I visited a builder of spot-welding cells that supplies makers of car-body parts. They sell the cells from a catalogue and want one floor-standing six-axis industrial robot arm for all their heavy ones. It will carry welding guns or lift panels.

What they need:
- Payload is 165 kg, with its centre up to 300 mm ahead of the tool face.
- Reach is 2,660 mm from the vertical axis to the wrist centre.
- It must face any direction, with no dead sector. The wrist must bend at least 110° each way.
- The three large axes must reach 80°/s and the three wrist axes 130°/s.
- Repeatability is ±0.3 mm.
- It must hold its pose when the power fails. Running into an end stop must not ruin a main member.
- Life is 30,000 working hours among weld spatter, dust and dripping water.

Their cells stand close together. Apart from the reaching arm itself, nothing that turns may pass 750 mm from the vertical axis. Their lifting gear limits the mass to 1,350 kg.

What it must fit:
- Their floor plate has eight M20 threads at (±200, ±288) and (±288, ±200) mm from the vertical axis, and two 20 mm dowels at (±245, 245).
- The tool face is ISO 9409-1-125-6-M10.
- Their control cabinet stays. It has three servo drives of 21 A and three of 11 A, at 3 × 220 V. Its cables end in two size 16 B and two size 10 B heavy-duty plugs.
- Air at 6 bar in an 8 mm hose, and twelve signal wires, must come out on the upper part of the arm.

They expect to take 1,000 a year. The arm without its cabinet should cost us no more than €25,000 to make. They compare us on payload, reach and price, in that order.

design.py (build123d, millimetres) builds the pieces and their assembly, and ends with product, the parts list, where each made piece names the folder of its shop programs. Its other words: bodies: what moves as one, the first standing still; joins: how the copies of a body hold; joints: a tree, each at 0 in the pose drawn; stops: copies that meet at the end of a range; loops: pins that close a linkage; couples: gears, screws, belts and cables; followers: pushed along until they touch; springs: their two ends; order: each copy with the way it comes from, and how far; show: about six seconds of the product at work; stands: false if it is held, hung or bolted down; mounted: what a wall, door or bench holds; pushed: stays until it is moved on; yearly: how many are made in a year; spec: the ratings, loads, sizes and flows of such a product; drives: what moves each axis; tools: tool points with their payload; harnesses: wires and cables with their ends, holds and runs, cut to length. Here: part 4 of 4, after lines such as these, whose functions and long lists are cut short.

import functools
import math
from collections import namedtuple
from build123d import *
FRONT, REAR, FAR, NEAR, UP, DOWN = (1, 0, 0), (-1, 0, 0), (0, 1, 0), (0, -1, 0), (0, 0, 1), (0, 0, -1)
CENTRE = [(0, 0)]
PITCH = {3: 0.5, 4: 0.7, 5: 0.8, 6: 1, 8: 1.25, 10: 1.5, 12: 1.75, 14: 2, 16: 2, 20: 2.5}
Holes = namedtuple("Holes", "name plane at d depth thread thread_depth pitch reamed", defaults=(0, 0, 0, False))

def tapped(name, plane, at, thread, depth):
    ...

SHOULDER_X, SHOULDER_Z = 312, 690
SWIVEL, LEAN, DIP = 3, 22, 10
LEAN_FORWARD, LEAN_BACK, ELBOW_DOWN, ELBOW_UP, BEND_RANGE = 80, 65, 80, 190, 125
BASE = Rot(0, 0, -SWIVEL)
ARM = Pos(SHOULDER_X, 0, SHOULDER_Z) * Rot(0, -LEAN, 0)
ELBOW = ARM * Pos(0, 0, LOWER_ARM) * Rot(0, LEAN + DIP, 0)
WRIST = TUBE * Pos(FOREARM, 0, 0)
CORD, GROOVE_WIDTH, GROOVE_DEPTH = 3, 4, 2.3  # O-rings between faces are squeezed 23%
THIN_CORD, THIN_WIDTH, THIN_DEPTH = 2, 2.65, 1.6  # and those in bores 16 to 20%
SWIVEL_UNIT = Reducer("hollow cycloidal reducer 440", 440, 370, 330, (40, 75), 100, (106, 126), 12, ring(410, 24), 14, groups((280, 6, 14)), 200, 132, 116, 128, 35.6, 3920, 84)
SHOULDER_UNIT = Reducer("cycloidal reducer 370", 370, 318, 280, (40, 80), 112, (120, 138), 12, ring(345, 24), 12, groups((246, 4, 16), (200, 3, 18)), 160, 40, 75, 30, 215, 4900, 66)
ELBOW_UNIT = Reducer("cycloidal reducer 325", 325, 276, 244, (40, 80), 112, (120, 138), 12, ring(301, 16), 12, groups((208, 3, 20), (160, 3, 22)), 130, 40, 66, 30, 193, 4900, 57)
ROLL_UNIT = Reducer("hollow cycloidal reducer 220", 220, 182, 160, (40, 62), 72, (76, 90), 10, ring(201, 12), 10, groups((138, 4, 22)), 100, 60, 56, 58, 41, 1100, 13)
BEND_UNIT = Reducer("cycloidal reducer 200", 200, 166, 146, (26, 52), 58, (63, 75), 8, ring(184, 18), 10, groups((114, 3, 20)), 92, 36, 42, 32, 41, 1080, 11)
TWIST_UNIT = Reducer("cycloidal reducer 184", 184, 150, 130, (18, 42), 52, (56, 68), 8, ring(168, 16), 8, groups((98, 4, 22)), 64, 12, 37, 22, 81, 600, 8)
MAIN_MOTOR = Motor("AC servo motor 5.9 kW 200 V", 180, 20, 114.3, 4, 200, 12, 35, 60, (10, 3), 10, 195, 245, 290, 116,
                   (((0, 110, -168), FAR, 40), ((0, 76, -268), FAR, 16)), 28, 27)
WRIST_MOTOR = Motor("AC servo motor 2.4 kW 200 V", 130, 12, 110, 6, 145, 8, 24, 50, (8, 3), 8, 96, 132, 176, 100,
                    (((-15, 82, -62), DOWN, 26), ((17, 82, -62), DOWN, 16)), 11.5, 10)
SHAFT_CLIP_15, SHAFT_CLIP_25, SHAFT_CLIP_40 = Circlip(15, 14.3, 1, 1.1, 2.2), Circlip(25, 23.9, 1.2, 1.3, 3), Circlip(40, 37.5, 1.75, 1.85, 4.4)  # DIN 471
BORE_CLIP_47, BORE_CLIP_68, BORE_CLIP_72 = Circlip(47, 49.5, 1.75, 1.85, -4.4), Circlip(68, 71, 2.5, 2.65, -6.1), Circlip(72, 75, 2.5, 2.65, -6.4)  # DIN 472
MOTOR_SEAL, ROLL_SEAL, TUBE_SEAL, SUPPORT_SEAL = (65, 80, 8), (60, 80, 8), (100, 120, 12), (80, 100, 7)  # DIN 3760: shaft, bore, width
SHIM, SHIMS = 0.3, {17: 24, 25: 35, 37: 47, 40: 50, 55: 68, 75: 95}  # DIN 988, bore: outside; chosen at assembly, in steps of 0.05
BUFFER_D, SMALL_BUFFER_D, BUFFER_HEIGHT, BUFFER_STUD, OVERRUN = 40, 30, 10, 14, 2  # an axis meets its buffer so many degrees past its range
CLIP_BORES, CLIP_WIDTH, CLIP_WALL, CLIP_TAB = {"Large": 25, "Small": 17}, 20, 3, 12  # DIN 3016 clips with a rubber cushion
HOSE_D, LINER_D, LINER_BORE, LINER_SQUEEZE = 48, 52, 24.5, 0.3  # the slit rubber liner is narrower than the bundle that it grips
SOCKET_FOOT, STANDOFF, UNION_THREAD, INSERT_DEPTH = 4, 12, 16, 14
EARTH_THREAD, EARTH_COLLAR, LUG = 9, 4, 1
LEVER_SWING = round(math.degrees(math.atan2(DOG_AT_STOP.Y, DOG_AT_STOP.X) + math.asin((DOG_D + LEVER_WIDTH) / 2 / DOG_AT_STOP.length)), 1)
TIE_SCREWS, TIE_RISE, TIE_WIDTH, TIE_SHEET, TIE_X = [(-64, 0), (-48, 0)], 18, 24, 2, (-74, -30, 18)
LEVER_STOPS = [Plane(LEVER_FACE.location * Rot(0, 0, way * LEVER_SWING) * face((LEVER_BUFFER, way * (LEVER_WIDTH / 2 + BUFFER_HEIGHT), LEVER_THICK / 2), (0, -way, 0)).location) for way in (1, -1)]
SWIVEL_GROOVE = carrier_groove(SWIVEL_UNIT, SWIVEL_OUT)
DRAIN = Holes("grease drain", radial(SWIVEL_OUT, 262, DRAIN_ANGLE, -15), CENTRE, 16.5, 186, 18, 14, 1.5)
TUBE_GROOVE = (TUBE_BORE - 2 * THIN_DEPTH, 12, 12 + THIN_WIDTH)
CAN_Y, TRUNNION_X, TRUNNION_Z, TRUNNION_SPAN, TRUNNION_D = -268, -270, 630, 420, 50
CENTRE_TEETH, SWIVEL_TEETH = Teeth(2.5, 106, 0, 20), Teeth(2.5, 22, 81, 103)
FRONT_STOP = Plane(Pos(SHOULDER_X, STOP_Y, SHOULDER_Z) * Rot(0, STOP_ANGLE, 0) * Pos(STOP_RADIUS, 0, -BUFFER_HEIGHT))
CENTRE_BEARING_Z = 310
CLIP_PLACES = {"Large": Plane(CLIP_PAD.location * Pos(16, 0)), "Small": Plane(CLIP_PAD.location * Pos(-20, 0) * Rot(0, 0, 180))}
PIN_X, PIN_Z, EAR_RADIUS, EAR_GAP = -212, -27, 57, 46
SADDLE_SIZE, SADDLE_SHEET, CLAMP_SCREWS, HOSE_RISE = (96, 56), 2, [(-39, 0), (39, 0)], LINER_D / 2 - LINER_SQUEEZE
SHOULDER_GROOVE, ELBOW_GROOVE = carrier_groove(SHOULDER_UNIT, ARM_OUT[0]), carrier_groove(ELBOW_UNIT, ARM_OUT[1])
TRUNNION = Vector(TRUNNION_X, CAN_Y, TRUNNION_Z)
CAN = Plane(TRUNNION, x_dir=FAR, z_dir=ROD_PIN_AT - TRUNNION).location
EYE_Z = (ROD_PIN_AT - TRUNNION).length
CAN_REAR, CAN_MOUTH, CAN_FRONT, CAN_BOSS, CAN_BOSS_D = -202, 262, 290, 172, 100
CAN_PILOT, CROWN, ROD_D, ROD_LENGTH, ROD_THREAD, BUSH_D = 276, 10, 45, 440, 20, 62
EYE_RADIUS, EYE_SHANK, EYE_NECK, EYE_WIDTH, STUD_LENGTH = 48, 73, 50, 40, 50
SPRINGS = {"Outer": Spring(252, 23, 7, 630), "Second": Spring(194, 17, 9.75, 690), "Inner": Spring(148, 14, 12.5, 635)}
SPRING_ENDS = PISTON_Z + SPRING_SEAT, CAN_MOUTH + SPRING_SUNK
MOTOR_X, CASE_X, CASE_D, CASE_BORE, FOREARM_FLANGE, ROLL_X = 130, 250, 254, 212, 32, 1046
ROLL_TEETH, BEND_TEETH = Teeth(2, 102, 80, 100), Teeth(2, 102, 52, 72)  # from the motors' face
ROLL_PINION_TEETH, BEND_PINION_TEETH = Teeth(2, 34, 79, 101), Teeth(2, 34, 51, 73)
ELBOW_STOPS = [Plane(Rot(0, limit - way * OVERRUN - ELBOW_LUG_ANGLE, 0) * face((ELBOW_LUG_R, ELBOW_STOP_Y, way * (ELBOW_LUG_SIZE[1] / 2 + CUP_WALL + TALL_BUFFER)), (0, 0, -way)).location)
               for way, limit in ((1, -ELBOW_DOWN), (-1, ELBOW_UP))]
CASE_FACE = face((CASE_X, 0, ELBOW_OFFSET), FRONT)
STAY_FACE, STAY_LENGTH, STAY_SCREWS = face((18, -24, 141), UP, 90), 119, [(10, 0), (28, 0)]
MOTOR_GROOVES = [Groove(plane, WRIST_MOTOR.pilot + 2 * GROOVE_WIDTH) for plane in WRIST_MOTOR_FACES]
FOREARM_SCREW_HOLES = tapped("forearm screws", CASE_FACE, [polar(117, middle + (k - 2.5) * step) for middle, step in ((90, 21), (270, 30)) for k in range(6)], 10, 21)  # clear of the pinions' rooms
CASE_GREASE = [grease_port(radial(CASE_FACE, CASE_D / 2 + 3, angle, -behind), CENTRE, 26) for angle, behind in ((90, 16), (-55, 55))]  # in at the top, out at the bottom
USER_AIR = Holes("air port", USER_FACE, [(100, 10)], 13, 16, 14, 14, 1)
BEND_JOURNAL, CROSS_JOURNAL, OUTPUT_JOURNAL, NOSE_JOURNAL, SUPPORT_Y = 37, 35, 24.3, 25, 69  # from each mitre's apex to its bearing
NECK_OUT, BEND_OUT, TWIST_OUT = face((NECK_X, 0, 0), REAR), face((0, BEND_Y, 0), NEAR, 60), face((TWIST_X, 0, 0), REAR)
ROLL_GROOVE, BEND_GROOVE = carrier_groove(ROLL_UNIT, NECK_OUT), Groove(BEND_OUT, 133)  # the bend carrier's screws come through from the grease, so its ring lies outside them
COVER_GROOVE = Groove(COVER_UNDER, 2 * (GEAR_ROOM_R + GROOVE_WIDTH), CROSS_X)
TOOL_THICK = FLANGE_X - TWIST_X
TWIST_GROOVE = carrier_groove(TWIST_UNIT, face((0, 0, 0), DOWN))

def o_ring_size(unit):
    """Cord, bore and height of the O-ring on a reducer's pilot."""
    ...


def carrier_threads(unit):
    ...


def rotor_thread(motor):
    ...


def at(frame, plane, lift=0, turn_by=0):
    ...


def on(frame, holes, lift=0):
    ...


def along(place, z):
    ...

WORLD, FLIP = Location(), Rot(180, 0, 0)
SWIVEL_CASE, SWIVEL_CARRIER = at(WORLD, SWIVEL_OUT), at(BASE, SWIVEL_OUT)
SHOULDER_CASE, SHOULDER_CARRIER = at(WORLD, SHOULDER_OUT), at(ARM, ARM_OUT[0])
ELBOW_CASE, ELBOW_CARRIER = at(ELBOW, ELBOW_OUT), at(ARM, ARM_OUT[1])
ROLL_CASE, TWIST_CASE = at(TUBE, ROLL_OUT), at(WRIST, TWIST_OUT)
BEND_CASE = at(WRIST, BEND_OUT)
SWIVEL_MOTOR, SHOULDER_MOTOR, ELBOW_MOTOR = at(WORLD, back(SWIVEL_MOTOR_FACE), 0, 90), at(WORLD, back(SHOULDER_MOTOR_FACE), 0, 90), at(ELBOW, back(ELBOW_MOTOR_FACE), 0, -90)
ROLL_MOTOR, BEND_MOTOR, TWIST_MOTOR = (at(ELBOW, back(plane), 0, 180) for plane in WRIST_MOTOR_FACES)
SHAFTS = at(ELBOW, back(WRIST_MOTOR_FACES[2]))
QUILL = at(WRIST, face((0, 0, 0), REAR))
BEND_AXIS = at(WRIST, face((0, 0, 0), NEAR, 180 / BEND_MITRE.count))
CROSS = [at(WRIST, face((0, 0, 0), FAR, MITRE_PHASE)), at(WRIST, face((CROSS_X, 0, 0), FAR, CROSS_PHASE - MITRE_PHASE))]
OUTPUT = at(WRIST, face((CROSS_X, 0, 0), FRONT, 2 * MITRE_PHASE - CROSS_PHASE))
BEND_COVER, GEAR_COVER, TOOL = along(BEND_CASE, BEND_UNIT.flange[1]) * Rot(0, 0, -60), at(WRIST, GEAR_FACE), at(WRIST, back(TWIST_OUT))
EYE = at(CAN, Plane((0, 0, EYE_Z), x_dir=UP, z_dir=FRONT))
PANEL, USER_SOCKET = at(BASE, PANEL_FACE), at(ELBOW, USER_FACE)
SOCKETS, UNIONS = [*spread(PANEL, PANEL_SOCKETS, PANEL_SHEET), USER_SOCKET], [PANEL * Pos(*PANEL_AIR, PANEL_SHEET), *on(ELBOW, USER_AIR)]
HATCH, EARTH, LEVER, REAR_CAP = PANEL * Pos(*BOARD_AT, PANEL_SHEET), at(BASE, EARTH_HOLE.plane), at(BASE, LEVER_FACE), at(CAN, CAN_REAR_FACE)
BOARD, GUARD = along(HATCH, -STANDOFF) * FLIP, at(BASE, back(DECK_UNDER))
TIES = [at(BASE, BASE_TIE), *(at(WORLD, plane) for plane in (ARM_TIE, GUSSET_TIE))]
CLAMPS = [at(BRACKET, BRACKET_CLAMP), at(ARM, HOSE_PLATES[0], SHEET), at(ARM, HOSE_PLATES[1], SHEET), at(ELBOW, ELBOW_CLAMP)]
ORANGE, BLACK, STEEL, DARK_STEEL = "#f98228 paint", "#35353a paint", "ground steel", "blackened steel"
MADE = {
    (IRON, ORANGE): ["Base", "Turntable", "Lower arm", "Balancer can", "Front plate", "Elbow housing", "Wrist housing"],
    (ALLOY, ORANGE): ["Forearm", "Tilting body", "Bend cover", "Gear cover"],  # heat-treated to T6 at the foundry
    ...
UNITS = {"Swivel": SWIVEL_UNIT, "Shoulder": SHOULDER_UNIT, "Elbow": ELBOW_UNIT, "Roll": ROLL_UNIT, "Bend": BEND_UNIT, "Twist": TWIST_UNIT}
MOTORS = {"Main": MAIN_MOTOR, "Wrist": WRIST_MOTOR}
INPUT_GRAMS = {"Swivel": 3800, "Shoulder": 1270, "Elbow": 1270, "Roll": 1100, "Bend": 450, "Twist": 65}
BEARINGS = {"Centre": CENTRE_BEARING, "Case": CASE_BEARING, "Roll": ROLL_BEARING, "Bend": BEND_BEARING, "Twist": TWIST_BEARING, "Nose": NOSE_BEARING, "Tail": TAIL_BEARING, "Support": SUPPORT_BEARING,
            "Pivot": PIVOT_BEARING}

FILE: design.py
FACE_RINGS = {"Swivel face": SWIVEL_GROOVE, "Shoulder face": SHOULDER_GROOVE, "Elbow face": ELBOW_GROOVE, "Roll face": ROLL_GROOVE, "Bend face": BEND_GROOVE, "Twist face": TWIST_GROOVE,
              "Wrist motor": MOTOR_GROOVES[0], "Gear cover": COVER_GROOVE}
# Screws in view are sprayed with the castings. Those of reducers, gears and balancer are class 12.9; on aluminium they are 10.9, over hardened captive washers.
# All screws, the eye stud and the set screw are set with medium threadlocker
SCREWS = {
    ORANGE: {"Panel": "M6x12", "Shoulder case": "M12x60", "Shoulder carrier": "M12x60", "Elbow case": "M12x60", "Elbow carrier": "M12x60", "Rear cap": "M6x12",
             "Trunnion pin": "M8x20", "Rod pin": "M6x16", "Hood": "M5x10", "Hatch": "M4x8", "Forearm": "M10x50", "Roll case": "M10x45", "Roll carrier": "M10x45", "Gear cover": "M5x20", "Bend case": "M8x60", "Twist case": "M8x40"},
    DARK_STEEL: {"Side block": "M12x35", "Cable tube": "M6x20", "Swivel carrier": "M14x50", "Swivel case": "M12x55", "Main motor": "M12x40", "Swivel pinion": "M10x50", "Input": "M10x55", "Piston": "M20x50",
                 "Wrist motor": "M8x25", "Roll pinion": "M8x55", "Bend pinion": "M8x30", "End": "M10x20", "Wrist trunnion": "M5x30", "Bend carrier": "M10x60", "Twist carrier": "M8x25", "Hose plate": "M8x14"},
    "zinc steel": {"Socket": "M4x8", "Board": "M3x8", "Tie bracket": "M6x12", "Clip": "M6x12", "Cable stay": "M6x12", "Hose bracket": "M8x16", "Clamp": "M6x16", "Elbow clamp": "M6x25", "Outer earth": "M6x12"},
}


def point(place, *offset):
    return [round(v, 3) for v in (place * Pos(*offset or (0, 0, 0))).position]


def heading(place, way=UP):
    return [round(v, 7) for v in ((place * Pos(way)).position - place.position).normalized()]


def copies(name, last, first=1):
    return [f"{name}-{k}" for k in range(first, last + 1)]


def female(holes):
    return [{"male": False, "d": holes.thread, "pitch": holes.pitch, "from": point(place), "to": point(place, 0, 0, -holes.thread_depth)} for place in on(WORLD, holes)]


def male(d, pitch, length, top=0):
    return [{"male": True, "d": d, "pitch": pitch, "from": [0, 0, top], "to": [0, 0, top - length]}]


def bought(name, material, finish, grams, threads=None):
    return {"bought": name, "material": material, "finish": finish, "grams": round(grams, 1), **({"threads": threads} if threads else {})}


def bought_ring(bore, cord):
    return bought(f"O-ring {int(bore)} x {cord}, NBR 70", "rubber NBR", "black rubber", bore * cord**2 / 330)


def piece_list():
    pieces = {name: {"folder": name.lower().replace(" ", "_"), "material": material, "finish": finish} for (material, finish), names in MADE.items() for name in names}
    pieces |= {f"{name} screw": {"bought": f"ISO4762 {size}", "finish": finish} for finish, sizes in SCREWS.items() for name, size in sizes.items()}
    for axis, unit in UNITS.items():
        name, (cord, bore, _) = f"{unit.name}, {unit.rated} N m, ratio {unit.ratio}", o_ring_size(unit)
        pieces[f"{axis} reducer case"] = bought(name, "alloy steel", ORANGE, 330 * unit.kg)
        pieces[f"{axis} reducer carrier"] = bought(name, "alloy steel", DARK_STEEL, 645 * unit.kg, unit is not BEND_UNIT and female(carrier_threads(unit)))
        pieces[f"{axis} reducer input"] = bought(name, "alloy steel", STEEL, INPUT_GRAMS[axis])
        pieces[f"{axis} O-ring"] = bought_ring(bore, cord)
    for name, groove in FACE_RINGS.items():
        pieces[f"{name} O-ring"] = bought_ring(groove.circle + 2 * groove.stretch / math.pi - CORD, CORD)
    for size, motor in MOTORS.items():
        name = f"{motor.name}, {motor.rated} N m, 24 V brake, absolute encoder, shaft seal"
        pieces[f"{size} motor stator"] = bought(name, "steel", BLACK, 560 * motor.kg)
        pieces[f"{size} motor rotor"] = bought(name, "steel", STEEL, 278 * motor.kg, female(rotor_thread(motor)))
        pieces[f"{size} motor balls"] = bought(name, "bearing steel", STEEL, 1.4 * motor.kg)
        pieces[f"{size} motor brake"] = bought(name, "steel", BLACK, 130 * motor.kg)
        pieces[f"{size} motor encoder"] = bought(name, "aluminium", BLACK, 30 * motor.kg)
    for name, bearing in BEARINGS.items():
        pieces[f"{name} bearing inner"] = bought(bearing.name, "bearing steel", STEEL, 0.35 * bearing.grams)
        pieces[f"{name} bearing outer"] = bought(bearing.name, "bearing steel", STEEL, 0.65 * bearing.grams)
    for clip in (SHAFT_CLIP_15, SHAFT_CLIP_25, SHAFT_CLIP_40, BORE_CLIP_47, BORE_CLIP_68, BORE_CLIP_72):
        kind, standard = ("Shaft", 471) if clip.rim > 0 else ("Bore", 472)
        pieces[f"{kind} circlip {clip.size}"] = bought(f"{kind.lower()} circlip DIN {standard} {clip.size} x {clip.thick}", "spring steel", DARK_STEEL, clip.size * clip.thick * abs(clip.rim) / 45) | {"flexible": True}
    for name, (shaft, bore, width) in (("Input seal", MOTOR_SEAL), ("Roll seal", ROLL_SEAL), ("Tube seal", TUBE_SEAL), ("Support seal", SUPPORT_SEAL)):
        pieces[name] = bought(f"rotary shaft seal {shaft} x {bore} x {width}, type A, nbr", "rubber", "black rubber", bore * width / 18)
    for bore, outside in SHIMS.items():
        pieces[f"Shim {bore}"] = bought(f"shim ring DIN 988 {bore} x {outside} x {SHIM}", "steel", STEEL, (outside**2 - bore**2) * SHIM / 162)
    for size, bore in CLIP_BORES.items():
        pieces[f"{size} clip"] = bought(f"P-clip DIN 3016, {bore} x {CLIP_WIDTH}, with an EPDM cushion", "zinc steel", "black rubber", bore)
    return pieces | {
        "Cable tube O-ring": bought_ring(TUBE_GROOVE[0], THIN_CORD),
        "Forearm O-ring": bought_ring(CASE_BORE, THIN_CORD),
        "Earth stud": bought("earthing stud M6, double-ended, with a serrated collar that cuts through paint", "steel", "zinc steel", 8, male(6, 1, EARTH_THREAD) + male(6, 1, EARTH_THREAD, EARTH_COLLAR + EARTH_THREAD)),
        "Earth nut": bought("all-metal lock nut M6", "steel", "zinc steel", 3, female(Holes("", Plane.XY.offset(6), CENTRE, 5, 6, 6, 6, 1))),
        "Eye bolt": bought("eye bolt DIN580 M16, 700 kg", "forged steel C15E", ORANGE, 280, male(16, 2, 27)),
        "Buffer": bought("urethane buffer 40 x 10 on a steel plate with an M8 stud", "polyurethane", "#e8892f plastic", 45, male(8, 1.25, BUFFER_STUD)),
        "Small buffer": bought("urethane buffer 30 x 10 on a steel plate with an M8 stud", "polyurethane", "black plastic", 28, male(8, 1.25, BUFFER_STUD)),
        "Elbow buffer": bought("urethane buffer 30 x 25 on a steel plate with an M8 stud", "polyurethane", "black plastic", 40, male(8, 1.25, BUFFER_STUD)),
        "Lever pivot": bought("shoulder screw ISO 7379, 20 x 25, M16, class 12.9", "alloy steel", ORANGE, 165, male(16, 2, 22)),
        "Drain plug": bought("taper screw plug DIN906 M18x1.5", "steel", ORANGE, 16, male(DRAIN.thread, DRAIN.pitch, 10)),
        "Breather": bought("sintered bronze breather M10x1", "brass", "bronze", 12, male(10, 1, 5)),
        "Front plate screw": bought("socket head screw M12x50, class 12.9, with a pin in its socket", "alloy steel", ORANGE, 64, male(12, PITCH[12], 36, -14)),
        "Rod wiper": bought("metal-cased rod wiper 45 x 55 x 7, NBR", "rubber", "black rubber", 16),
        "Tube bushing": bought("push-in insulating bushing for a conduit of 90 bore", "PA6", "black plastic", 28),
        "Grease nipple": bought("straight conical lubricating nipple DIN 71412, M10x1", "zinc steel", "zinc steel", 6, male(10, 1, 5.5)),
        "Grease plug": bought("taper screw plug DIN906 M10x1", "steel", ORANGE, 3, male(10, 1, 7)),
        "Hose liner": bought(f"slit rubber clamp liner {LINER_BORE} x {LINER_D} x {SADDLE_SIZE[1]}, EPDM", "rubber EPDM", "black rubber", 100),
        "Clamp nut": {"bought": "ISO4032 M6", "finish": "zinc steel"},
        "Power socket": bought("heavy-duty panel socket, size 16 B, with a modular crimp insert: 3 x 4 contacts of 40 A, 6 of 16 A, and earth", "aluminium", "aluminium", 290),
        "Socket": bought("heavy-duty panel socket, size 10 B, with crimp insert", "aluminium", "aluminium", 190),
        "Air union": bought("push-in bulkhead union M14x1 for 8 mm hose", "brass", "nickel", 34, male(USER_AIR.thread, 1, UNION_THREAD)),
        "Union nut": bought("brass lock nut M14x1", "brass", "nickel", 3, female(Holes("", Plane.XY, CENTRE, 13, 4, USER_AIR.thread, 4, 1))),
        "Standoff": bought(f"hexagon standoff M3 x {STANDOFF}", "brass", "nickel", 2, female(tapped("", Plane.XY.offset(STANDOFF), CENTRE, 3, STANDOFF))),
        "End washer": bought("large washer ISO 7093 M10", "steel", "zinc steel", 12),
        "Forearm washer": bought("hardened washer ISO 7089 M10, 300 HV", "steel", ORANGE, 3.6),
        "Bend case washer": bought("hardened small washer ISO 7092 M8, 300 HV", "steel", ORANGE, 1.5),
        "Eye stud": bought(f"stud bolt DIN 976-1, M20 x {STUD_LENGTH}, class 12.9", "alloy steel", DARK_STEEL, 102, male(ROD_THREAD, PITCH[ROD_THREAD], STUD_LENGTH)),
        "Blanking screw": {"bought": "ISO4026 M6x6"},
        "Coupling set screw": {"bought": "ISO4026 M6x6"},
        "Stop pin screw": {"bought": "ISO4026 M10x35"},
    }


def stator(size, k):
    return [f"{size} motor {part}-{k}" for part in ("stator", "brake", "encoder")]


def rings(name, k=1):
    return [f"{name} bearing inner-{k}", f"{name} bearing outer-{k}"]


def reducer_fixings(axis, part):
    count = len(UNITS[axis].case_at if part == "case" else UNITS[axis].carrier_at)
    return copies(f"{axis} {part} screw", count)


def with_case(axis):
    return [f"{axis} reducer case-1", f"{axis} O-ring-1", *reducer_fixings(axis, "case")]


def with_carrier(axis):
    return [f"{axis} reducer carrier-1", f"{axis} face O-ring-1", *reducer_fixings(axis, "carrier")]


def grease(k):
    return [f"Grease nipple-{k}", f"Grease plug-{k}"]


def hose_clamp(k):
    return [f"Hose liner-{k}", f"Hose saddle-{k}"]


def welded_tube(axis):
    return [f"{axis} shaft-1", *copies(f"{axis} hub", 2)]


WRIST_AXES = "Twist", "Bend", "Roll"
SPRING_COPIES = [f"{name} spring-1" for name in SPRINGS]
BODIES = {
    "base": ["Base-1"],
    "stop lever": ["Stop lever-1"],
    "turntable": ["Turntable-1", *with_case("Swivel"), *with_case("Shoulder"), "Centre bearing outer-1", "Tube seal-1", *copies("Buffer", 2), *stator("Main", 1), *stator("Main", 2), *copies("Input seal", 2),
                  *copies("Main motor screw", 8), *copies("Trunnion pin", 2), *copies("Trunnion pin screw", 8), *grease(1), *grease(2), *copies("Pivot bearing inner", 2), *copies("Tie bracket", 3, 2),
                  "Stop pin-1", "Stop pin screw-1", "Large clip-1", "Small clip-1", *copies("Clip screw", 2),
                  *copies("Tie bracket screw", 6, 3), "Hose bracket-1", *copies("Hose bracket screw", 2), *hose_clamp(1), *copies("Clamp screw", 2), *copies("Clamp nut", 2)],
    "centre gear": ["Centre gear-1", "Swivel reducer input-1", "Centre bearing inner-1"],
    "swivel rotor": ["Main motor rotor-1", "Main motor balls-1", "Swivel pinion-1", "Swivel pinion screw-1"],
    "lower arm": ["Lower arm-1", *with_carrier("Shoulder"), *with_carrier("Elbow"), "Rod pin-1", *copies("Rod pin screw", 4), "Pivot bearing inner-3", *copies("Hose plate", 2), *copies("Hose plate screw", 4),
                  *hose_clamp(2), *hose_clamp(3), *copies("Clamp screw", 6, 3)],
    "shoulder rotor": ["Main motor rotor-2", "Main motor balls-2", "Shoulder reducer input-1", "Input screw-1"],
    "balancer": ["Balancer can-1", "Front plate-1", *copies("Front plate screw", 12), "Rear cap-1", *copies("Rear cap screw", 4), "Rod bush-1", *SPRING_COPIES, *copies("Pivot bearing outer", 2),
                 "Breather-1", "Rod wiper-1", "Grease nipple-10"],
    "balancer rod": ["Balancer rod-1", "Piston-1", "Piston screw-1", "Eye stud-1", "Rod eye-1", "Pivot bearing outer-3", "Bore circlip 72-1"],
    "upper arm": ["Elbow housing-1", "Forearm-1", *with_case("Elbow"), *with_case("Roll"), *stator("Main", 3), "Input seal-3", *copies("Main motor screw", 12, 9), *stator("Wrist", 1), *stator("Wrist", 2),
                  *stator("Wrist", 3), *copies("Wrist motor screw", 12), "Case bearing outer-1", "Roll bearing outer-1", *copies("Forearm screw", 12), *grease(3), *grease(6), *grease(7), "Hood cover-1",
                  *copies("Hood screw", 2), "Socket-3", *copies("Socket screw", 20, 17), "Air union-2", *hose_clamp(4), *copies("Clamp nut", 4, 3), *copies("Elbow clamp screw", 2),
                  "Cable stay-1", *copies("Cable stay screw", 2), "Roll seal-1", "Forearm O-ring-1", *copies("Wrist motor O-ring", 3), *copies("Forearm washer", 12), "Shim 75-1",
                  *copies("Crush cup", 2), *copies("Elbow buffer", 2)],
    "elbow rotor": ["Main motor rotor-3", "Main motor balls-3", "Elbow reducer input-1", "Input screw-2"],
    "roll rotor": ["Wrist motor rotor-1", "Wrist motor balls-1", "Roll pinion-1", "Roll pinion screw-1"],
    "roll shaft": ["Roll gear-1", *welded_tube("Roll"), "Roll reducer input-1", "Roll bearing inner-1", "Bend bearing outer-1"],
    "wrist": ["Wrist housing-1", *with_carrier("Roll"), *with_carrier("Bend"), "Neck spacer-1", *copies("Bend bearing outer", 3, 2), "Bore circlip 68-1", "Twist bearing outer-1", "Wrist trunnion-1",
              *copies("Wrist trunnion screw", 6), "Support bearing inner-1", "Shim 55-1", "Shim 37-1", *grease(8)],
    "bend motor balls": ["Wrist motor balls-2"],
    "bend rotor": ["Wrist motor rotor-2", "Bend pinion-1", "Bend pinion screw-1"],
    "bend shaft": ["Bend gear-1", *welded_tube("Bend"), "Bend quill-1", "Case bearing inner-1", *copies("Bend bearing inner", 2), "Shaft circlip 40-1", "Nose bearing outer-1", "Tail bearing outer-1", "Shim 40-1"],
    "bend input": ["Bend bevel-1", "Bend reducer input-1", "Bend bearing inner-3", "Shaft circlip 40-2", "Shim 40-2"],
    "tilting body": ["Tilting body-1", *with_case("Bend"), *with_case("Twist"), "Bend cover-1", "Gear cover-1", *copies("Gear cover screw", 6), "Support bearing outer-1", *copies("Twist bearing outer", 3, 2),
                     *copies("Bore circlip 47", 2), "Support seal-1", "Gear cover O-ring-1", *grease(4), *grease(5), *grease(9), *copies("Bend case washer", 18)],
    "twist motor balls": ["Wrist motor balls-3"],
    "twist shaft": ["Wrist motor rotor-3", "Twist coupling-1", "Coupling set screw-1", *welded_tube("Twist"), "Twist pinion-1", "Nose bearing inner-1", "Tail bearing inner-1", "Shaft circlip 15-1", "Shim 17-1"],
    "first cross shaft": ["Cross bevel-1", "Cross gear-1", "End washer-1", "End screw-1", "Twist bearing inner-1", "Shim 25-1"],
    "second cross shaft": ["Cross bevel-2", "Cross gear-2", "End washer-2", "End screw-2", "Twist bearing inner-2", "Shim 25-2"],
    "twist input": ["Output bevel-1", "Twist reducer input-1", "Twist bearing inner-3", "Shaft circlip 25-1", "Shim 25-3"],
    "flange": ["Tool flange-1", *with_carrier("Twist")],
}


def hinge(name, fixed, moves, place, way=UP, limits=None):
    return {"name": name, "type": "hinge", "on": fixed, "moves": moves, "at": point(place), "axis": heading(place, way), **({"range": limits} if limits else {})}


def shaft_joint(name, fixed, place, way=UP):
    return hinge(name, fixed, name, place, way)


def rod_out(lean_forward):
    pin = (Pos(SHOULDER_X, 0, SHOULDER_Z) * Rot(0, lean_forward, 0) * Pos(PIN_X, CAN_Y, PIN_Z)).position
    return round((pin - TRUNNION).length - EYE_Z, 1)


# The controller limits all six ranges; swivel, shoulder and elbow have buffers beyond them.
JOINTS = [
    hinge("swivel", "base", "turntable", SWIVEL_CASE, UP, [-180 - SWIVEL, 180 - SWIVEL]),
    hinge("shoulder", "turntable", "lower arm", SHOULDER_CASE, UP, [LEAN - LEAN_BACK, LEAN + LEAN_FORWARD]),
    hinge("elbow", "lower arm", "upper arm", ELBOW_CASE, DOWN, [LEAN + DIP - ELBOW_DOWN, LEAN + DIP + ELBOW_UP]),
    hinge("roll", "upper arm", "wrist", ROLL_CASE, DOWN, [-360, 360]),
    hinge("bend", "wrist", "tilting body", BEND_AXIS, UP, [-BEND_RANGE, BEND_RANGE]),
    hinge("twist", "tilting body", "flange", TOOL, UP, [-360, 360]),
    hinge("stop lever", "base", "stop lever", LEVER, UP, [-LEVER_SWING, LEVER_SWING]),
    hinge("balancer swing", "turntable", "balancer", CAN, REAR, [-12, 33]),
    {"name": "balancer stroke", "type": "slide", "on": "balancer", "moves": "balancer rod", "at": point(CAN, 0, 0, CAN_FRONT), "axis": heading(CAN), "range": [rod_out(0) - 0.5, rod_out(LEAN_FORWARD) + 0.5]},
    shaft_joint("centre gear", "turntable", Pos(0, 0, CENTRE_BEARING_Z)),
    shaft_joint("swivel rotor", "turntable", SWIVEL_MOTOR, DOWN),
    shaft_joint("shoulder rotor", "turntable", SHOULDER_MOTOR, DOWN),
    shaft_joint("elbow rotor", "upper arm", ELBOW_MOTOR),
    shaft_joint("roll shaft", "upper arm", along(SHAFTS, CASE_X - MOTOR_X)),
    shaft_joint("roll rotor", "upper arm", ROLL_MOTOR),
    shaft_joint("bend input", "wrist", along(BEND_AXIS, BEND_JOURNAL)),
    shaft_joint("bend shaft", "wrist", along(QUILL, BEND_JOURNAL), DOWN),
    # The wrist is a differential: the bend rotor also turns with the roll, and the twist rotor with the roll and the bend.
    shaft_joint("bend motor balls", "upper arm", BEND_MOTOR),
    shaft_joint("bend rotor", "bend motor balls", BEND_MOTOR),
    shaft_joint("twist input", "tilting body", along(OUTPUT, OUTPUT_JOURNAL)),
    shaft_joint("second cross shaft", "tilting body", along(CROSS[1], CROSS_JOURNAL)),
    shaft_joint("first cross shaft", "tilting body", along(CROSS[0], CROSS_JOURNAL)),
    shaft_joint("twist motor balls", "wrist", TWIST_MOTOR),
    shaft_joint("twist shaft", "twist motor balls", along(QUILL, BEND_JOURNAL), DOWN),
]


def geared(follows, drive, ratio, *between):
    return {"follows": follows, "drive": drive, "ratio": ratio, "between": between}


def reduced(follows, axis, ratio, output="carrier"):
    return geared(follows, axis.lower(), ratio, f"{axis} reducer input-1", f"{axis} reducer {output}-1") | {"unit": True}


SWIVEL_STAGE, WRIST_STAGE = CENTRE_TEETH.count / SWIVEL_TEETH.count, ROLL_TEETH.count / ROLL_PINION_TEETH.count
COUPLES = [
    reduced("centre gear", "Swivel", -SWIVEL_UNIT.ratio),
    geared("swivel rotor", "centre gear", -SWIVEL_STAGE, "Swivel pinion-1", "Centre gear-1"),
    reduced("shoulder rotor", "Shoulder", SHOULDER_UNIT.ratio),
    reduced("elbow rotor", "Elbow", -ELBOW_UNIT.ratio),
    reduced("roll shaft", "Roll", ROLL_UNIT.ratio),
    geared("roll rotor", "roll shaft", -WRIST_STAGE, "Roll pinion-1", "Roll gear-1"),
    reduced("bend input", "Bend", 1 - BEND_UNIT.ratio, "case"),  # the carrier stands and the case turns
    geared("bend shaft", "bend input", 1, "Bend quill-1", "Bend bevel-1"),
    geared("bend rotor", "bend shaft", -WRIST_STAGE, "Bend pinion-1", "Bend gear-1"),
    geared("bend motor balls", "roll", -WRIST_STAGE, "Bend pinion-1", "Bend gear-1"),
    reduced("twist input", "Twist", TWIST_UNIT.ratio),
    geared("second cross shaft", "twist input", -1, "Cross bevel-2", "Output bevel-1"),
    geared("first cross shaft", "second cross shaft", -1, "Cross gear-1", "Cross gear-2"),
    geared("twist shaft", "first cross shaft", 1, "Twist pinion-1", "Cross bevel-1"),
    geared("twist motor balls", "bend", -1, "Twist pinion-1", "Cross bevel-1"),
]

# The shafts that each kind of bearing is pressed on; their outer rings slide into the seats. The balancer's are tight outside, and slide on their pins.
JOURNALS = {"Centre": ["Swivel reducer input-1"], "Case": ["Bend gear-1"], "Roll": ["Roll gear-1"], "Bend": ["Bend gear-1", "Bend quill-1", "Bend bevel-1"],
            "Nose": ["Twist pinion-1"], "Tail": ["Twist pinion-1"], "Support": ["Wrist trunnion-1"], "Twist": ["Cross bevel-1", "Cross bevel-2", "Output bevel-1"]}
PRESSED = [
    *[(f"{name} bearing inner-{k}", shaft) for name, shafts in JOURNALS.items() for k, shaft in enumerate(shafts, 1)],
    ("Tube seal-1", "Turntable-1"), ("Input seal-1", "Turntable-1"), ("Input seal-2", "Turntable-1"), ("Input seal-3", "Elbow housing-1"), ("Roll seal-1", "Forearm-1"),
    ("Rod wiper-1", "Rod bush-1"), ("Support seal-1", "Tilting body-1"), ("Tube bushing-1", "Cable tube-1"), ("Tube bushing-2", "Cable tube-1"),
    ("Rod bush-1", "Front plate-1"), ("Pivot bearing outer-1", "Balancer can-1"), ("Pivot bearing outer-2", "Balancer can-1"), ("Pivot bearing outer-3", "Rod eye-1"),
]


def put(names, place=None, travel=70, way=UP):
    names = [names] if isinstance(names, str) else names
    return {"put": names, "from": heading(place, way), "travel": travel} if place else {"put": names}


def lead(names, place, *moves):
    return put(names) | {"path": [[round(math.hypot(*move) * v, 3) for v in heading(place, move)] for move in moves]}


def from_aside(names, place, points, lift):
    """Screws that come in from the side, along a neck, and then go into their holes."""
    return [lead(name, place, (0, 0, lift), (x, y, 0)) for name, (x, y) in zip(names, points)]


def group(name, *steps):
    return {"group": name, "steps": list(steps)}


def reducer_steps(axis, place, *more, with_input=False):
    """Puts the O-ring on a reducer and screws its case into the housing."""
    parts = [f"{axis} reducer {part}-1" for part in ("case", "carrier", "input")[:2 + with_input]]
    name = f"{axis.lower()} reducer"
    return [group(name, put(parts), put(f"{axis} O-ring-1", place, 110), *more), put(f"@{name}", place, 130, DOWN), put(reducer_fixings(axis, "case"), place, 70, DOWN)]


def motor_steps(axis, size, k, place, *on_shaft):
    """Fixes the pinion on a motor and screws the motor to its seat."""
    return [group(f"{axis} motor", put([*stator(size, k), f"{size} motor balls-{k}", f"{size} motor rotor-{k}"]), *on_shaft),
            put(f"@{axis} motor", place, 180, DOWN), put(copies(f"{size} motor screw", 4 * k, 4 * k - 3), place, 45, DOWN)]


def tube_steps(axis):
    """Welds the hubs into a drive tube, which is then straightened, and slides it down the forearm."""
    name, (middle, rear, front) = f"{axis.lower()} tube", welded_tube(axis)
    return [group(name, put(middle), put(rear, SHAFTS, 20, DOWN), put(front, SHAFTS, 20)), put(f"@{name}", SHAFTS, 956)]

ORDER = [
    group("swivel unit",
          put("Turntable-1"),
          put("Stop pin-1", WORLD, 290, DOWN),
          put("Stop pin screw-1", WORLD, 40, FAR),
          put("Tube seal-1", WORLD, 130, DOWN),
          put("Input seal-1", WORLD, 30),
          *reducer_steps("Swivel", SWIVEL_CASE, put("Centre gear-1", WORLD), put(rings("Centre"), WORLD, 30), with_input=True),
          group("base", put("Base-1"), put("Swivel face O-ring-1", WORLD, 150), lead("Earth stud-1", BASE, (0, 0, 60), (-100, 0, 0))),
          put("@base", WORLD, 150, DOWN),
          put(reducer_fixings("Swivel", "carrier"), WORLD, 70, DOWN),
          group("cable tube", put("Cable tube-1"), put("Cable tube O-ring-1", WORLD, 230), put("Tube bushing-1", WORLD, 30, DOWN)),
          put("@cable tube", WORLD, 360, DOWN),
          put(copies("Cable tube screw", 4), WORLD, 30, DOWN),
          put("Tube bushing-2", WORLD, 30),
          put("Tie bracket-1", BASE, 20),
          lead(copies("Tie bracket screw", 2), BASE, (0, 0, 60), (-150, 0, 0))),
    put("@swivel unit"),
    put(copies("Eye bolt", 4), BASE, 40),
    put("Side block-1", BASE, 40, NEAR),
    put([*copies("Side block screw", 4), "Outer earth screw-1", "Blanking screw-1"], BASE, 50, NEAR),
    put("Drain plug-1", at(BASE, DRAIN.plane), 20),
    *[put(f"Small buffer-{k}", at(BASE, stop), 20) for k, stop in enumerate(LEVER_STOPS, 1)],
    put("Stop lever-1", BASE, 50),
    put("Lever pivot-1", BASE, 60),
    put([*grease(1), "Tie bracket-2", "Buffer-1"], WORLD, 30),
    put(copies("Tie bracket screw", 4, 3), WORLD, 20),
    put("Buffer-2", FRONT_STOP.location, 30),
    put([*grease(2), "Input seal-2"], WORLD, 30, FAR),
    put("Tie bracket-3", WORLD, 30, REAR),
    put(copies("Tie bracket screw", 6, 5), WORLD, 20, REAR),
    *motor_steps("swivel", "Main", 1, SWIVEL_MOTOR, put("Swivel pinion-1", SWIVEL_MOTOR), put("Swivel pinion screw-1", SWIVEL_MOTOR)),
    *reducer_steps("Shoulder", SHOULDER_CASE),
    *motor_steps("shoulder", "Main", 2, SHOULDER_MOTOR, put("Shoulder reducer input-1", SHOULDER_MOTOR), put("Input screw-1", SHOULDER_MOTOR)),
    group("lower arm", put("Lower arm-1"), put(["Shoulder face O-ring-1", "Elbow face O-ring-1"], WORLD, 60, FAR)),
    put("@lower arm", WORLD, 80, NEAR),
    put(reducer_fixings("Shoulder", "carrier"), WORLD, 150, NEAR),
    # A press closes the front plate over the last 235 of the springs, while a pilot bar in the rod's front thread leads the rod through bush and wiper.
    # The eye is tightened to 400 N m against a key in the piston screw, through the can's rear opening.
    group("balancer",
          put("Balancer can-1"),
          put(rings("Pivot", 1), CAN, 40, REAR),
          put(rings("Pivot", 2), CAN, 40, FRONT),
          group("piston", put("Balancer rod-1"), put("Piston-1", CAN, 30, DOWN), put("Piston screw-1", CAN, 80, DOWN)),
          put("@piston", CAN, 460),
          put(SPRING_COPIES, CAN, 500),
          group("front plate", put("Front plate-1"), put("Rod bush-1", CAN, 100), put(["Rod wiper-1", "Grease nipple-10"], CAN, 20)),
          put("@front plate", CAN, 150),
          put(copies("Front plate screw", 12), CAN),
          put("Eye stud-1", CAN, 40),
          group("eye", put("Rod eye-1"), put(rings("Pivot", 3), EYE, 40), put("Bore circlip 72-1", EYE, 20)),
          put("@eye", CAN, 40),
          put("Rear cap-1", CAN, 20, DOWN),
          put([*copies("Rear cap screw", 4), "Breather-1"], CAN, 20, DOWN)),
    put("@balancer", CAN, 600, (0, 0.3, -1)),
    put(["Trunnion pin-1", "Rod pin-1"], WORLD, 120, NEAR),
    put("Trunnion pin-2", WORLD, 70, FAR),
    put([*copies("Trunnion pin screw", 4), *copies("Rod pin screw", 4)], WORLD, 30, NEAR),
    put(copies("Trunnion pin screw", 8, 5), WORLD, 30, FAR),
    group("upper arm",
          put("Elbow housing-1"),
          put("Cable stay-1", ELBOW, 30),
          put(copies("Cable stay screw", 2), ELBOW, 30),
          *[put(f"{name}-{k}", at(ELBOW, stop), 45) for k, stop in enumerate(ELBOW_STOPS, 1) for name in ("Crush cup", "Elbow buffer")],
          group("bend gear", put("Bend gear-1"), put(rings("Bend"), SHAFTS), put(rings("Case"), SHAFTS, 30, DOWN)),
          put("@bend gear", SHAFTS, 110),
          group("roll gear", put("Roll gear-1"), put(rings("Roll"), SHAFTS, 80)),
          put("@roll gear", SHAFTS),
          put("Forearm O-ring-1", SHAFTS, 90),
          put(copies("Wrist motor O-ring", 3), SHAFTS, 40, DOWN),
          group("forearm", put("Forearm-1"), put("Shim 75-1", SHAFTS, 40, DOWN)),
          put("@forearm", SHAFTS, 80),
          *from_aside(copies("Forearm washer", 12), at(ELBOW, CASE_FACE), FOREARM_SCREW_HOLES.at, 20),
          *from_aside(copies("Forearm screw", 12), at(ELBOW, CASE_FACE), FOREARM_SCREW_HOLES.at, 54),
          *motor_steps("twist", "Wrist", 3, TWIST_MOTOR, put("Twist coupling-1", SHAFTS), put("Coupling set screw-1", SHAFTS, 15, FAR)),
          *motor_steps("roll", "Wrist", 1, ROLL_MOTOR, put("Roll pinion-1", SHAFTS), put("Roll pinion screw-1", SHAFTS)),
          *motor_steps("bend", "Wrist", 2, BEND_MOTOR, put("Bend pinion-1", SHAFTS), put("Bend pinion screw-1", SHAFTS)),
          *[step for axis in WRIST_AXES for step in tube_steps(axis)],
          put("Roll seal-1", SHAFTS, 290),
          group("roll reducer", put(["Roll reducer case-1", "Roll reducer carrier-1", "Roll reducer input-1"]), put("Roll O-ring-1", ROLL_CASE)),
          put("@roll reducer", SHAFTS, 290),
          put(reducer_fixings("Roll", "case"), SHAFTS),
          *reducer_steps("Elbow", ELBOW_CASE),
          put([*grease(3), "Input seal-3"], ELBOW, 30, FAR),
          put(copies("Grease nipple", 7, 6), ELBOW, 20),
          put("Grease plug-6", at(ELBOW, CASE_GREASE[1].plane), 20),
          put("Grease plug-7", ELBOW, 20, DOWN),
          *motor_steps("elbow", "Main", 3, ELBOW_MOTOR, put("Elbow reducer input-1", ELBOW_MOTOR), put("Input screw-2", ELBOW_MOTOR)),
          put("Socket-3", USER_SOCKET, 30),
          put(copies("Socket screw", 20, 17), USER_SOCKET, 20),
          put("Air union-2", USER_SOCKET, 30)),
    put("@upper arm", WORLD, 60, FAR),
    put(reducer_fixings("Elbow", "carrier"), WORLD, 150, NEAR),
    group("wrist",
          put("Wrist housing-1"),
          put("Roll face O-ring-1", QUILL, 20),
          put("Bend face O-ring-1", BEND_AXIS, 40),
          group("quill",
                put("Bend quill-1"), put("Shim 40-1", QUILL), put(rings("Bend", 2), QUILL), put("Shaft circlip 40-1", QUILL, 45),
                group("twist pinion", put("Twist pinion-1"), put("Shim 17-1", QUILL, 120), put(rings("Nose"), QUILL, 120)),
                put("@twist pinion", QUILL, 120, DOWN), put(rings("Tail"), QUILL, 45), put("Shaft circlip 15-1", QUILL, 40)),
          put("@quill", QUILL, 220),
          put("Shim 55-1", QUILL, 180),
          put("Neck spacer-1", QUILL, 180),
          group("bend bevel", put("Bend bevel-1"), put("Shim 40-2", BEND_AXIS, 40), put(rings("Bend", 3), BEND_AXIS, 40), put("Shaft circlip 40-2", BEND_AXIS, 15)),
          put("@bend bevel", BEND_AXIS, 60),
          put("Bore circlip 68-1", BEND_AXIS, 15),
          group("tilting body",
                put("Tilting body-1"),
                put("Support seal-1", CROSS[0], 60),
                group("output bevel", put("Output bevel-1"), put("Shim 25-3", OUTPUT, 30), put(rings("Twist", 3), OUTPUT, 30), put("Shaft circlip 25-1", OUTPUT, 15)),
                put("@output bevel", OUTPUT),
                put("Bore circlip 47-2", OUTPUT, 40),
                group("second cross shaft", put("Cross bevel-2"), put("Shim 25-2", CROSS[1]), put(rings("Twist", 2), CROSS[1])),
                put("@second cross shaft", CROSS[1], 100),
                put("Bore circlip 47-1", CROSS[1], 55)),
          put("@tilting body", OUTPUT, 220),
          group("first cross shaft", put("Cross bevel-1"), put("Shim 25-1", CROSS[0]), put(rings("Twist", 1), CROSS[0])),
          put("@first cross shaft", CROSS[0], 100),
          put("Shim 37-1", CROSS[0], 60),
          group("wrist trunnion", put("Wrist trunnion-1"), put(rings("Support"), CROSS[0], 30, DOWN)),
          put("@wrist trunnion", CROSS[0], 60),
          put(copies("Wrist trunnion screw", 6), CROSS[0], 60),
          put("Cross gear-1", CROSS[0], 60),
          put("Cross gear-2", CROSS[1], 60),
          put(copies("End washer", 2), CROSS[0], 20),
          put(copies("End screw", 2), CROSS[0], 30),
          group("gear cover", put("Gear cover-1"), put("Gear cover O-ring-1", GEAR_COVER, 20, DOWN)),
          put("@gear cover", GEAR_COVER, 20),
          put([*copies("Gear cover screw", 6), *grease(5)], GEAR_COVER, 30),
          put(["Bend reducer case-1", "Bend reducer carrier-1", "Bend reducer input-1"], BEND_CASE),
          put(reducer_fixings("Bend", "carrier"), BEND_CASE, 110),
          put("Bend O-ring-1", BEND_CASE, 40),
          put("Bend cover-1", BEND_CASE, 40),
          put(copies("Bend case washer", 18), BEND_CASE, 40),
          put([*reducer_fixings("Bend", "case"), *grease(4)], BEND_CASE),
          put(copies("Grease nipple", 9, 8), WRIST, 20),
          put(copies("Grease plug", 9, 8), WRIST, 20, DOWN),
          *reducer_steps("Twist", TWIST_CASE, with_input=True),
          group("tool flange", put("Tool flange-1"), put("Twist face O-ring-1", TOOL, 20, DOWN)),
          put("@tool flange", TOOL, 20),
          put(reducer_fixings("Twist", "carrier"), TOOL, 40)),
    put("@wrist", SHAFTS, 170),
    *from_aside(reducer_fixings("Roll", "carrier"), at(WRIST, NECK_OUT), ROLL_UNIT.carrier_at, -48),
    put("Hose bracket-1", WORLD, 30, FRONT),
    put(copies("Hose bracket screw", 2), WORLD, 20, FRONT),
    put(copies("Hose plate", 2), WORLD, 30, NEAR),
    put(copies("Hose plate screw", 4), WORLD, 20, NEAR),
    put(["Large clip-1", "Small clip-1"], WORLD, 30, FAR),
    put(copies("Clip screw", 2), WORLD, 40, FAR),
    *[group(f"clamp {k}", put(f"Hose liner-{k}"), put(f"Hose saddle-{k}", clamp, 60)) for k, clamp in enumerate(CLAMPS, 1)],
    *[put(f"@clamp {k}", clamp, 60) for k, clamp in enumerate(CLAMPS[:3], 1)],
    put(copies("Clamp screw", 2), CLAMPS[0], 30, DOWN),
    put(copies("Clamp nut", 2), CLAMPS[0], 20),
    put(copies("Clamp screw", 6, 3), CLAMPS[1], 60),
    lead("@clamp 4", ELBOW, (0, -30, 30), (0, -130, 0)),
    put(copies("Elbow clamp screw", 2), CLAMPS[3], 40, DOWN),
    lead(copies("Clamp nut", 4, 3), ELBOW, (-16, 0, 0), (0, -45, 45), (0, -130, 0)),
    put("Hood cover-1", ELBOW, 8, NEAR),
    put(copies("Hood screw", 2), ELBOW, 20, NEAR),
    lead("Earth nut-1", BASE, (0, 0, 40), (-100, 0, 0)),
    group("panel",
          put("Connector panel-1"),
          put([*copies("Power socket", 2), *copies("Socket", 2), "Air union-1"], PANEL, 30),
          put("Union nut-1", PANEL, 20, DOWN),
          put(copies("Socket screw", 16), PANEL, 20)),
    put("@panel", PANEL, 80),
    put(copies("Panel screw", 6), PANEL, 40),
    group("hatch",
          put("Battery hatch-1"),
          put(copies("Standoff", 4), PANEL, 20, DOWN),
          put(copies("Board screw", 4), PANEL, 15),
          put("Battery board-1", BOARD, 20),
          put(copies("Board screw", 8, 5), BOARD, 15)),
    put("@hatch", PANEL, 60),
    put(copies("Hatch screw", 4), PANEL, 30),
]


def plug(copy, place, socket, kind):
    mouth, way, _ = socket
    return {"on": copy, "by": kind, "at": point(place, *mouth), "out": heading(place, way), "keyed": "axis number on the sleeve, and branch length"}


def insert(carrier, socket, place, pins, amps, mm2):
    return {"on": carrier, "drawn": socket, "by": f"heavy-duty {pins}", "at": point(place, 0, 0, -INSERT_DEPTH), "out": heading(place, DOWN), "row": heading(place, FAR),
            "amps": amps, "mm2": mm2, "fitted_in_place": True, "keyed": "coding pins"}


def air_end(k):
    return {"on": f"Air union-{k}", "by": "fitting", "at": point(UNIONS[k - 1], 0, 0, -UNION_THREAD), "out": heading(UNIONS[k - 1], DOWN)}


def tie(k, bundle):
    return {"tie": f"Tie bracket-{k}", "at": point(TIES[k - 1], 0, 0, TIE_RISE + bundle / 2), "along": heading(TIES[k - 1], FRONT)}


def clip_hold(size):
    return {"by": f"{size} clip-1", "at": point(at(WORLD, CLIP_PLACES[size], CLIP_BORES[size] / 2 + CLIP_WALL)), "along": UP, "after": f"{size} clip-1"}


def clamp_holds(k):
    """A saddle's liner grips the bare bundle; the wide sleeve ends beside it."""
    clamp = CLAMPS[k - 1]
    necks = {f"neck {k}{name}": {"at": point(clamp, 0, way * NECK_LENGTH, HOSE_RISE), "along": heading(clamp, FAR)} for name, way in SLEEVE_NECKS[k].items()}
    return {f"clamp {k}": {"by": f"Hose liner-{k}", "at": point(clamp, 0, 0, HOSE_RISE), "along": heading(clamp, FAR), "after": f"@clamp {k}"}} | necks


def run(start, length, end, frame, *points, cover="sleeve"):
    return {"via": [start, length, *(point(frame, *spot) for spot in points), end], **({"cover": cover} if cover else {})}


def harness():
    motors = [("Main", k + 1, MAIN_MOTOR, place) for k, place in enumerate((SWIVEL_MOTOR, SHOULDER_MOTOR, ELBOW_MOTOR))]
    motors += [("Wrist", k + 1, WRIST_MOTOR, place) for k, place in enumerate((ROLL_MOTOR, BEND_MOTOR, TWIST_MOTOR))]
    ends = {"Main": insert("Connector panel-1", "Power socket-1", SOCKETS[0], 19, 40, 6), "Wrist": insert("Connector panel-1", "Power socket-2", SOCKETS[1], 18, 40, 6),
            "signals": insert("Connector panel-1", "Socket-1", SOCKETS[2], 42, 10, 2.5), "user in": insert("Connector panel-1", "Socket-2", SOCKETS[3], 18, 16, 4),
            "user out": insert("Elbow housing-1", "Socket-3", SOCKETS[4], 18, 16, 4), "air in": air_end(1), "air out": air_end(2), "cells": {"board": "Battery board-1", "ref": "J1"},
            "earth": {"on": "Earth stud-1", "by": "ring M6", "at": point(EARTH, 0, 0, EARTH_COLLAR), "out": heading(EARTH, FAR), "row": heading(EARTH)}}
    wires, cables = [["PE", "Main.19", "earth.1", "6 mm2 green-yellow flex 600 V", 0]], []
    for axis, (size, k, motor, place) in enumerate(motors, 1):
        section, amps, power_plug = PHASE_WIRE[size]
        ends[f"power {axis}"] = plug(f"{size} motor stator-{k}", place, motor.sockets[0], power_plug)
        ends[f"encoder {axis}"] = plug(f"{size} motor {'encoder' if size == 'Main' else 'stator'}-{k}", place, motor.sockets[1], "M12 8")
        leads = [*((phase, f"{section} mm2 {colour}", amps) for phase, colour in zip("UVW", ("red", "white", "black"))), ("PE", f"{section} mm2 green-yellow", 0),
                 ("BRAKE+", "0.75 mm2 brown", 1), ("BRAKE-", "0.75 mm2 blue", 1)]
        wires += [[f"{net}{axis}", f"{size}.{6 * k - 6 + pin}", f"power {axis}.{pin}", f"{wire} PTFE flex 600 V", load] for pin, (net, wire, load) in enumerate(leads, 1)]
        cores = [[f"{net}{axis}" if net != "GND" else net, str(6 * axis - 6 + pin), str(pin), colour, load] for pin, (net, colour, load) in enumerate(ENCODER_CORES, 1)]
        cables.append({"kind": "6x0.25 screened twisted-pair torsion robot cable", "d": 6.1, "from": "signals", "to": f"encoder {axis}", "cores": cores})
        wires += [[f"BAT{axis}", f"cells.{2 * axis - 1}", f"signals.{6 * axis - 1}", "AWG24 red", 0.001], ["GND", f"cells.{2 * axis}", f"signals.{6 * axis}", "AWG24 black", 0.001]]
    cables += [{"kind": "6x0.25 torsion robot cable", "d": 5.6, "from": "user in", "to": "user out",
                "cores": [[f"USER{pin}", str(pin), str(pin), colour, 0.5] for pin, colour in enumerate(USER_CORES, first)]} for first in (1, 7)]
    cables.append({"kind": "PA12 hose 8x6", "d": 8, "from": "air in", "to": "air out"})  # it bears 100 degrees C beside the motor wires
    holds = {"base": tie(1, 31), "deck": tie(2, 30), "top": clip_hold("Large"), "cheek": clip_hold("Small"), "gusset": tie(3, 30),
             **clamp_holds(1), **clamp_holds(2), **clamp_holds(3), **clamp_holds(4),
             "fork": {"at": point(ELBOW, 204, 10, 76), "along": FAR},
             "stay": {"tie": "Cable stay-1", "at": point(at(ELBOW, STAY_FACE), STAY_LENGTH - 9, 28, -11), "along": heading(ELBOW, REAR)}}
    runs = [
        *[run(end, length, "base", BASE, cover="ties") for end, length in (("Main", 220), ("Wrist", 200), ("signals", 200))],
        *[run(end, length, "base", BASE, cover=None) for end, length in (("user in", 215), ("air in", 255))],
        run("earth", 200, "Main", BASE, (-376, 104, 52), (-330, 116, 84), cover=None),
        run("cells", 260, "signals", BASE, (-340, 10, 210), (-330, -40, 150)),
        run("base", 890, "top", WORLD, (-120, -6, 50), (-30, -12, 72), (8, -14, 170), (10, -14, 360)),
        run("base", 875, "cheek", WORLD, (-120, 30, 52), (-42, 22, 80), (-14, 14, 170), (-16, 10, 360)),
        run("top", 410, "gusset", WORLD, (0, -28, 760), (50, -24, 780), (104, -20, 750), (122, -20, 670)),
        run("gusset", 410, "deck", WORLD, (112, -40, 440), (80, -140, 392), cover=DECK_SLEEVE),
        run("cheek", 545, "power 1", WORLD, (-90, -10, 765), (-200, 50, 730), (-290, 120, 600)),
        run("cheek", 400, "encoder 1", WORLD, (-84, 10, 775), (-180, 110, 720), cover=None),
        run("cheek", 405, "power 2", WORLD, (-50, 20, 775), (0, 150, 730)),
        run("cheek", 550, "encoder 2", WORLD, (-46, 30, 790), (70, 250, 730), cover=None),
        run("deck", 200 - NECK_LENGTH, "neck 1a", WORLD, (78, -400, 366), cover=DECK_SLEEVE),
        *[run(f"clamp {k}", NECK_LENGTH, f"neck {k}{name}", WORLD, cover=None) for k, necks in SLEEVE_NECKS.items() for name in necks],
        run("neck 1b", 516, "neck 2a", ARM, (-67, -410, -153), (10, -375, 38), cover=SLEEVE),
        run("neck 2b", 646, "neck 3a", ARM, (36, -366, 307), (-11, -366, 651), cover=SLEEVE),
        run("neck 3b", 610, "neck 4a", ARM, (18, -372, 1007), (75, -366, 1098), (190, -320, 1150), cover=SLEEVE),
        run("clamp 4", 192, "fork", ELBOW),
        run("clamp 4", 272, "user out", ELBOW, (198, -84, 50), (188, -130, -4), cover=None),
        run("clamp 4", 212, "air out", ELBOW, (184, -76, 40), cover=None),
        run("fork", 235, "power 3", ELBOW, (232, 130, 26)),
        run("fork", 345, "encoder 3", ELBOW, (196, 220, 36), cover=None),
        run("fork", 290, "stay", ELBOW, (160, 96, 110)),
        run("stay", 345, "power 4", ELBOW, (-100, -30, 186)),
        run("stay", 390, "encoder 4", ELBOW, (-100, -60, 200), cover=None),
        run("stay", 200, "power 5", ELBOW, (-76, 120, 164)),
        run("stay", 225, "encoder 5", ELBOW, (-70, 100, 168), cover=None),
        run("stay", 180, "power 6", ELBOW, (-70, 48, 150)),
        run("stay", 275, "encoder 6", ELBOW, (-104, 34, 158), cover=None),
    ]
    return {"name": "Arm", "after": "Hose plate screw-4", "ends": ends, "holds": holds, "runs": runs, "wires": wires, "cables": cables}


def drive(joint, size, k, ratio, meshes, **more):
    """Rated at what the motor gives through its gear pairs and its reducer, or at what the reducer bears, whichever is less."""
    geared_up = MOTORS[size].rated * ratio * REDUCER_EFFICIENCY * MESH_EFFICIENCY**meshes
    rated = 10 * int(min(geared_up, UNITS[joint.title()].rated) / 10)
    return {"joint": joint, "by": [f"{size} motor stator-{k}", f"{size} motor rotor-{k}"], "rated": rated, "peak": OVERLOAD * rated, "speed": round(MOTOR_RPM * 6 / ratio), "brake": True, **more}


MOTOR_RPM, OVERLOAD, REDUCER_EFFICIENCY, MESH_EFFICIENCY = 3000, 2.5, 0.8, 0.98
SLEEVE, DECK_SLEEVE = f"white sleeve {HOSE_D}", "white sleeve 28"
NECK_LENGTH, SLEEVE_NECKS = SADDLE_SIZE[1] / 2 + 4, {1: {"a": 1, "b": -1}, 2: {"a": -1, "b": 1}, 3: {"a": 1, "b": -1}, 4: {"a": -1}}
PHASE_WIRE = {"Main": (6, 21, "M40 6"), "Wrist": (2.5, 11, "M23 6")}  # mm2, the amps at the motor's rated torque, and its plug
ENCODER_CORES = [("5V_", "red", 0.15), ("0V_", "black", 0.15), ("DATA+", "green", 0.02), ("DATA-", "yellow", 0.02), ("BAT", "brown", 0.001), ("GND", "white", 0.001)]
USER_CORES = ["white", "brown", "green", "yellow", "grey", "pink"]
product = {
    "name": "Six-axis industrial robot, 165 kg",
    "yearly": 1000,
    "pieces": piece_list(),
    "bodies": BODIES,
    "joins": [[*pair, "press"] for pair in PRESSED] + [[hub, middle, "weld"] for middle, *hubs in map(welded_tube, WRIST_AXES) for hub in hubs]
             + [[*hose_clamp(k), "clamp"] for k in SLEEVE_NECKS],
    "joints": JOINTS,
    "stops": [{"joint": "stop lever", "at": way * LEVER_SWING, "between": ["Stop lever-1", f"Small buffer-{k}"]} for k, way in ((1, 1), (2, -1))],
    "followers": [{"joint": "stop lever", "between": ["Stop lever-1", "Stop pin-1"], "pushed": True}],
    "loops": [{"between": ["balancer rod", "lower arm"], "at": point(EYE), "axis": FAR}],
    "couples": COUPLES,
    "springs": [{"copy": copy, "from": ["balancer rod", point(CAN, 0, 0, SPRING_ENDS[0])], "to": ["balancer", point(CAN, 0, 0, SPRING_ENDS[1])]} for copy in SPRING_COPIES],
    "drives": [
        drive("swivel", "Main", 1, SWIVEL_UNIT.ratio * SWIVEL_STAGE, 1),
        # With 165 kg on the flange the balancer leaves the shoulder 4190 N m at most, at 35 degrees forward, and the elbow holds 3490; 300 ahead of it, 490 more.
        drive("shoulder", "Main", 2, SHOULDER_UNIT.ratio, 0),
        drive("elbow", "Main", 3, ELBOW_UNIT.ratio, 0),
        drive("roll", "Wrist", 1, ROLL_UNIT.ratio * WRIST_STAGE, 1),
        drive("bend", "Wrist", 2, (BEND_UNIT.ratio - 1) * WRIST_STAGE, 2, **{"with": "roll"}),
        drive("twist", "Wrist", 3, TWIST_UNIT.ratio, 3, **{"with": "bend"}),  # its motor turns with the roll as well
    ],
    "tools": [{"on": "Tool flange-1", "at": point(TOOL, 0, 0, TOOL_THICK), "payload_kg": 165}],
    # The controller stands in a cabinet of its own; its rails arrive at the four sockets of the base:
    #   drives, 3 x 220 V from the six-axis amplifier: Power socket-1 to motors 1 to 3 (21 A rated, 53 A peak),
    #   Power socket-2 to motors 4 to 6 (11 A, 28 A peak), behind the cabinet's breaker and current limits;
    #   earth: a core to each motor's frame, and one to the stud in the base;
    #   brakes, 24 V and 1 A each from the safety board, in the same sockets and plugs; its stop buttons drop the drive contactors and the brake outputs;
    #   encoders, 5 V and 0.15 A each from the servo board, with a data pair: Socket-1;
    #   turn counters, 3.6 V and under 1 mA from the three cells of the battery board, in the encoder cables;
    #   the user's tool, 24 V and 0.5 A a core: Socket-2 to Socket-3 on the elbow, beside a 6 bar air line.
    "harnesses": [harness()],
    "order": ORDER,
    "show": [
        {"move": {"swivel": -60, "shoulder": 62, "elbow": 36, "bend": -54}, "seconds": 1.5},
        {"move": {"shoulder": 20, "elbow": 40, "twist": 180}, "seconds": 1},
        {"move": {"swivel": 50, "shoulder": 78, "elbow": 100, "roll": 120, "bend": 75, "twist": -90}, "seconds": 2},
        {"move": {"swivel": 0, "shoulder": 0, "elbow": 0, "roll": 0, "bend": 0, "twist": 0}, "seconds": 1.5},
    ],
    "stands": False,
    "mounted": ["Base-1"],
    "spec": {"grams": 1170000, "mates": [["Tool flange-1", "PCD 125"]],
             "flows": [{"of": "air", "bar": 6, "in": point(UNIONS[0], 0, 0, 20), "out": point(UNIONS[1], 0, 0, 20), "bore": 5}]},
}
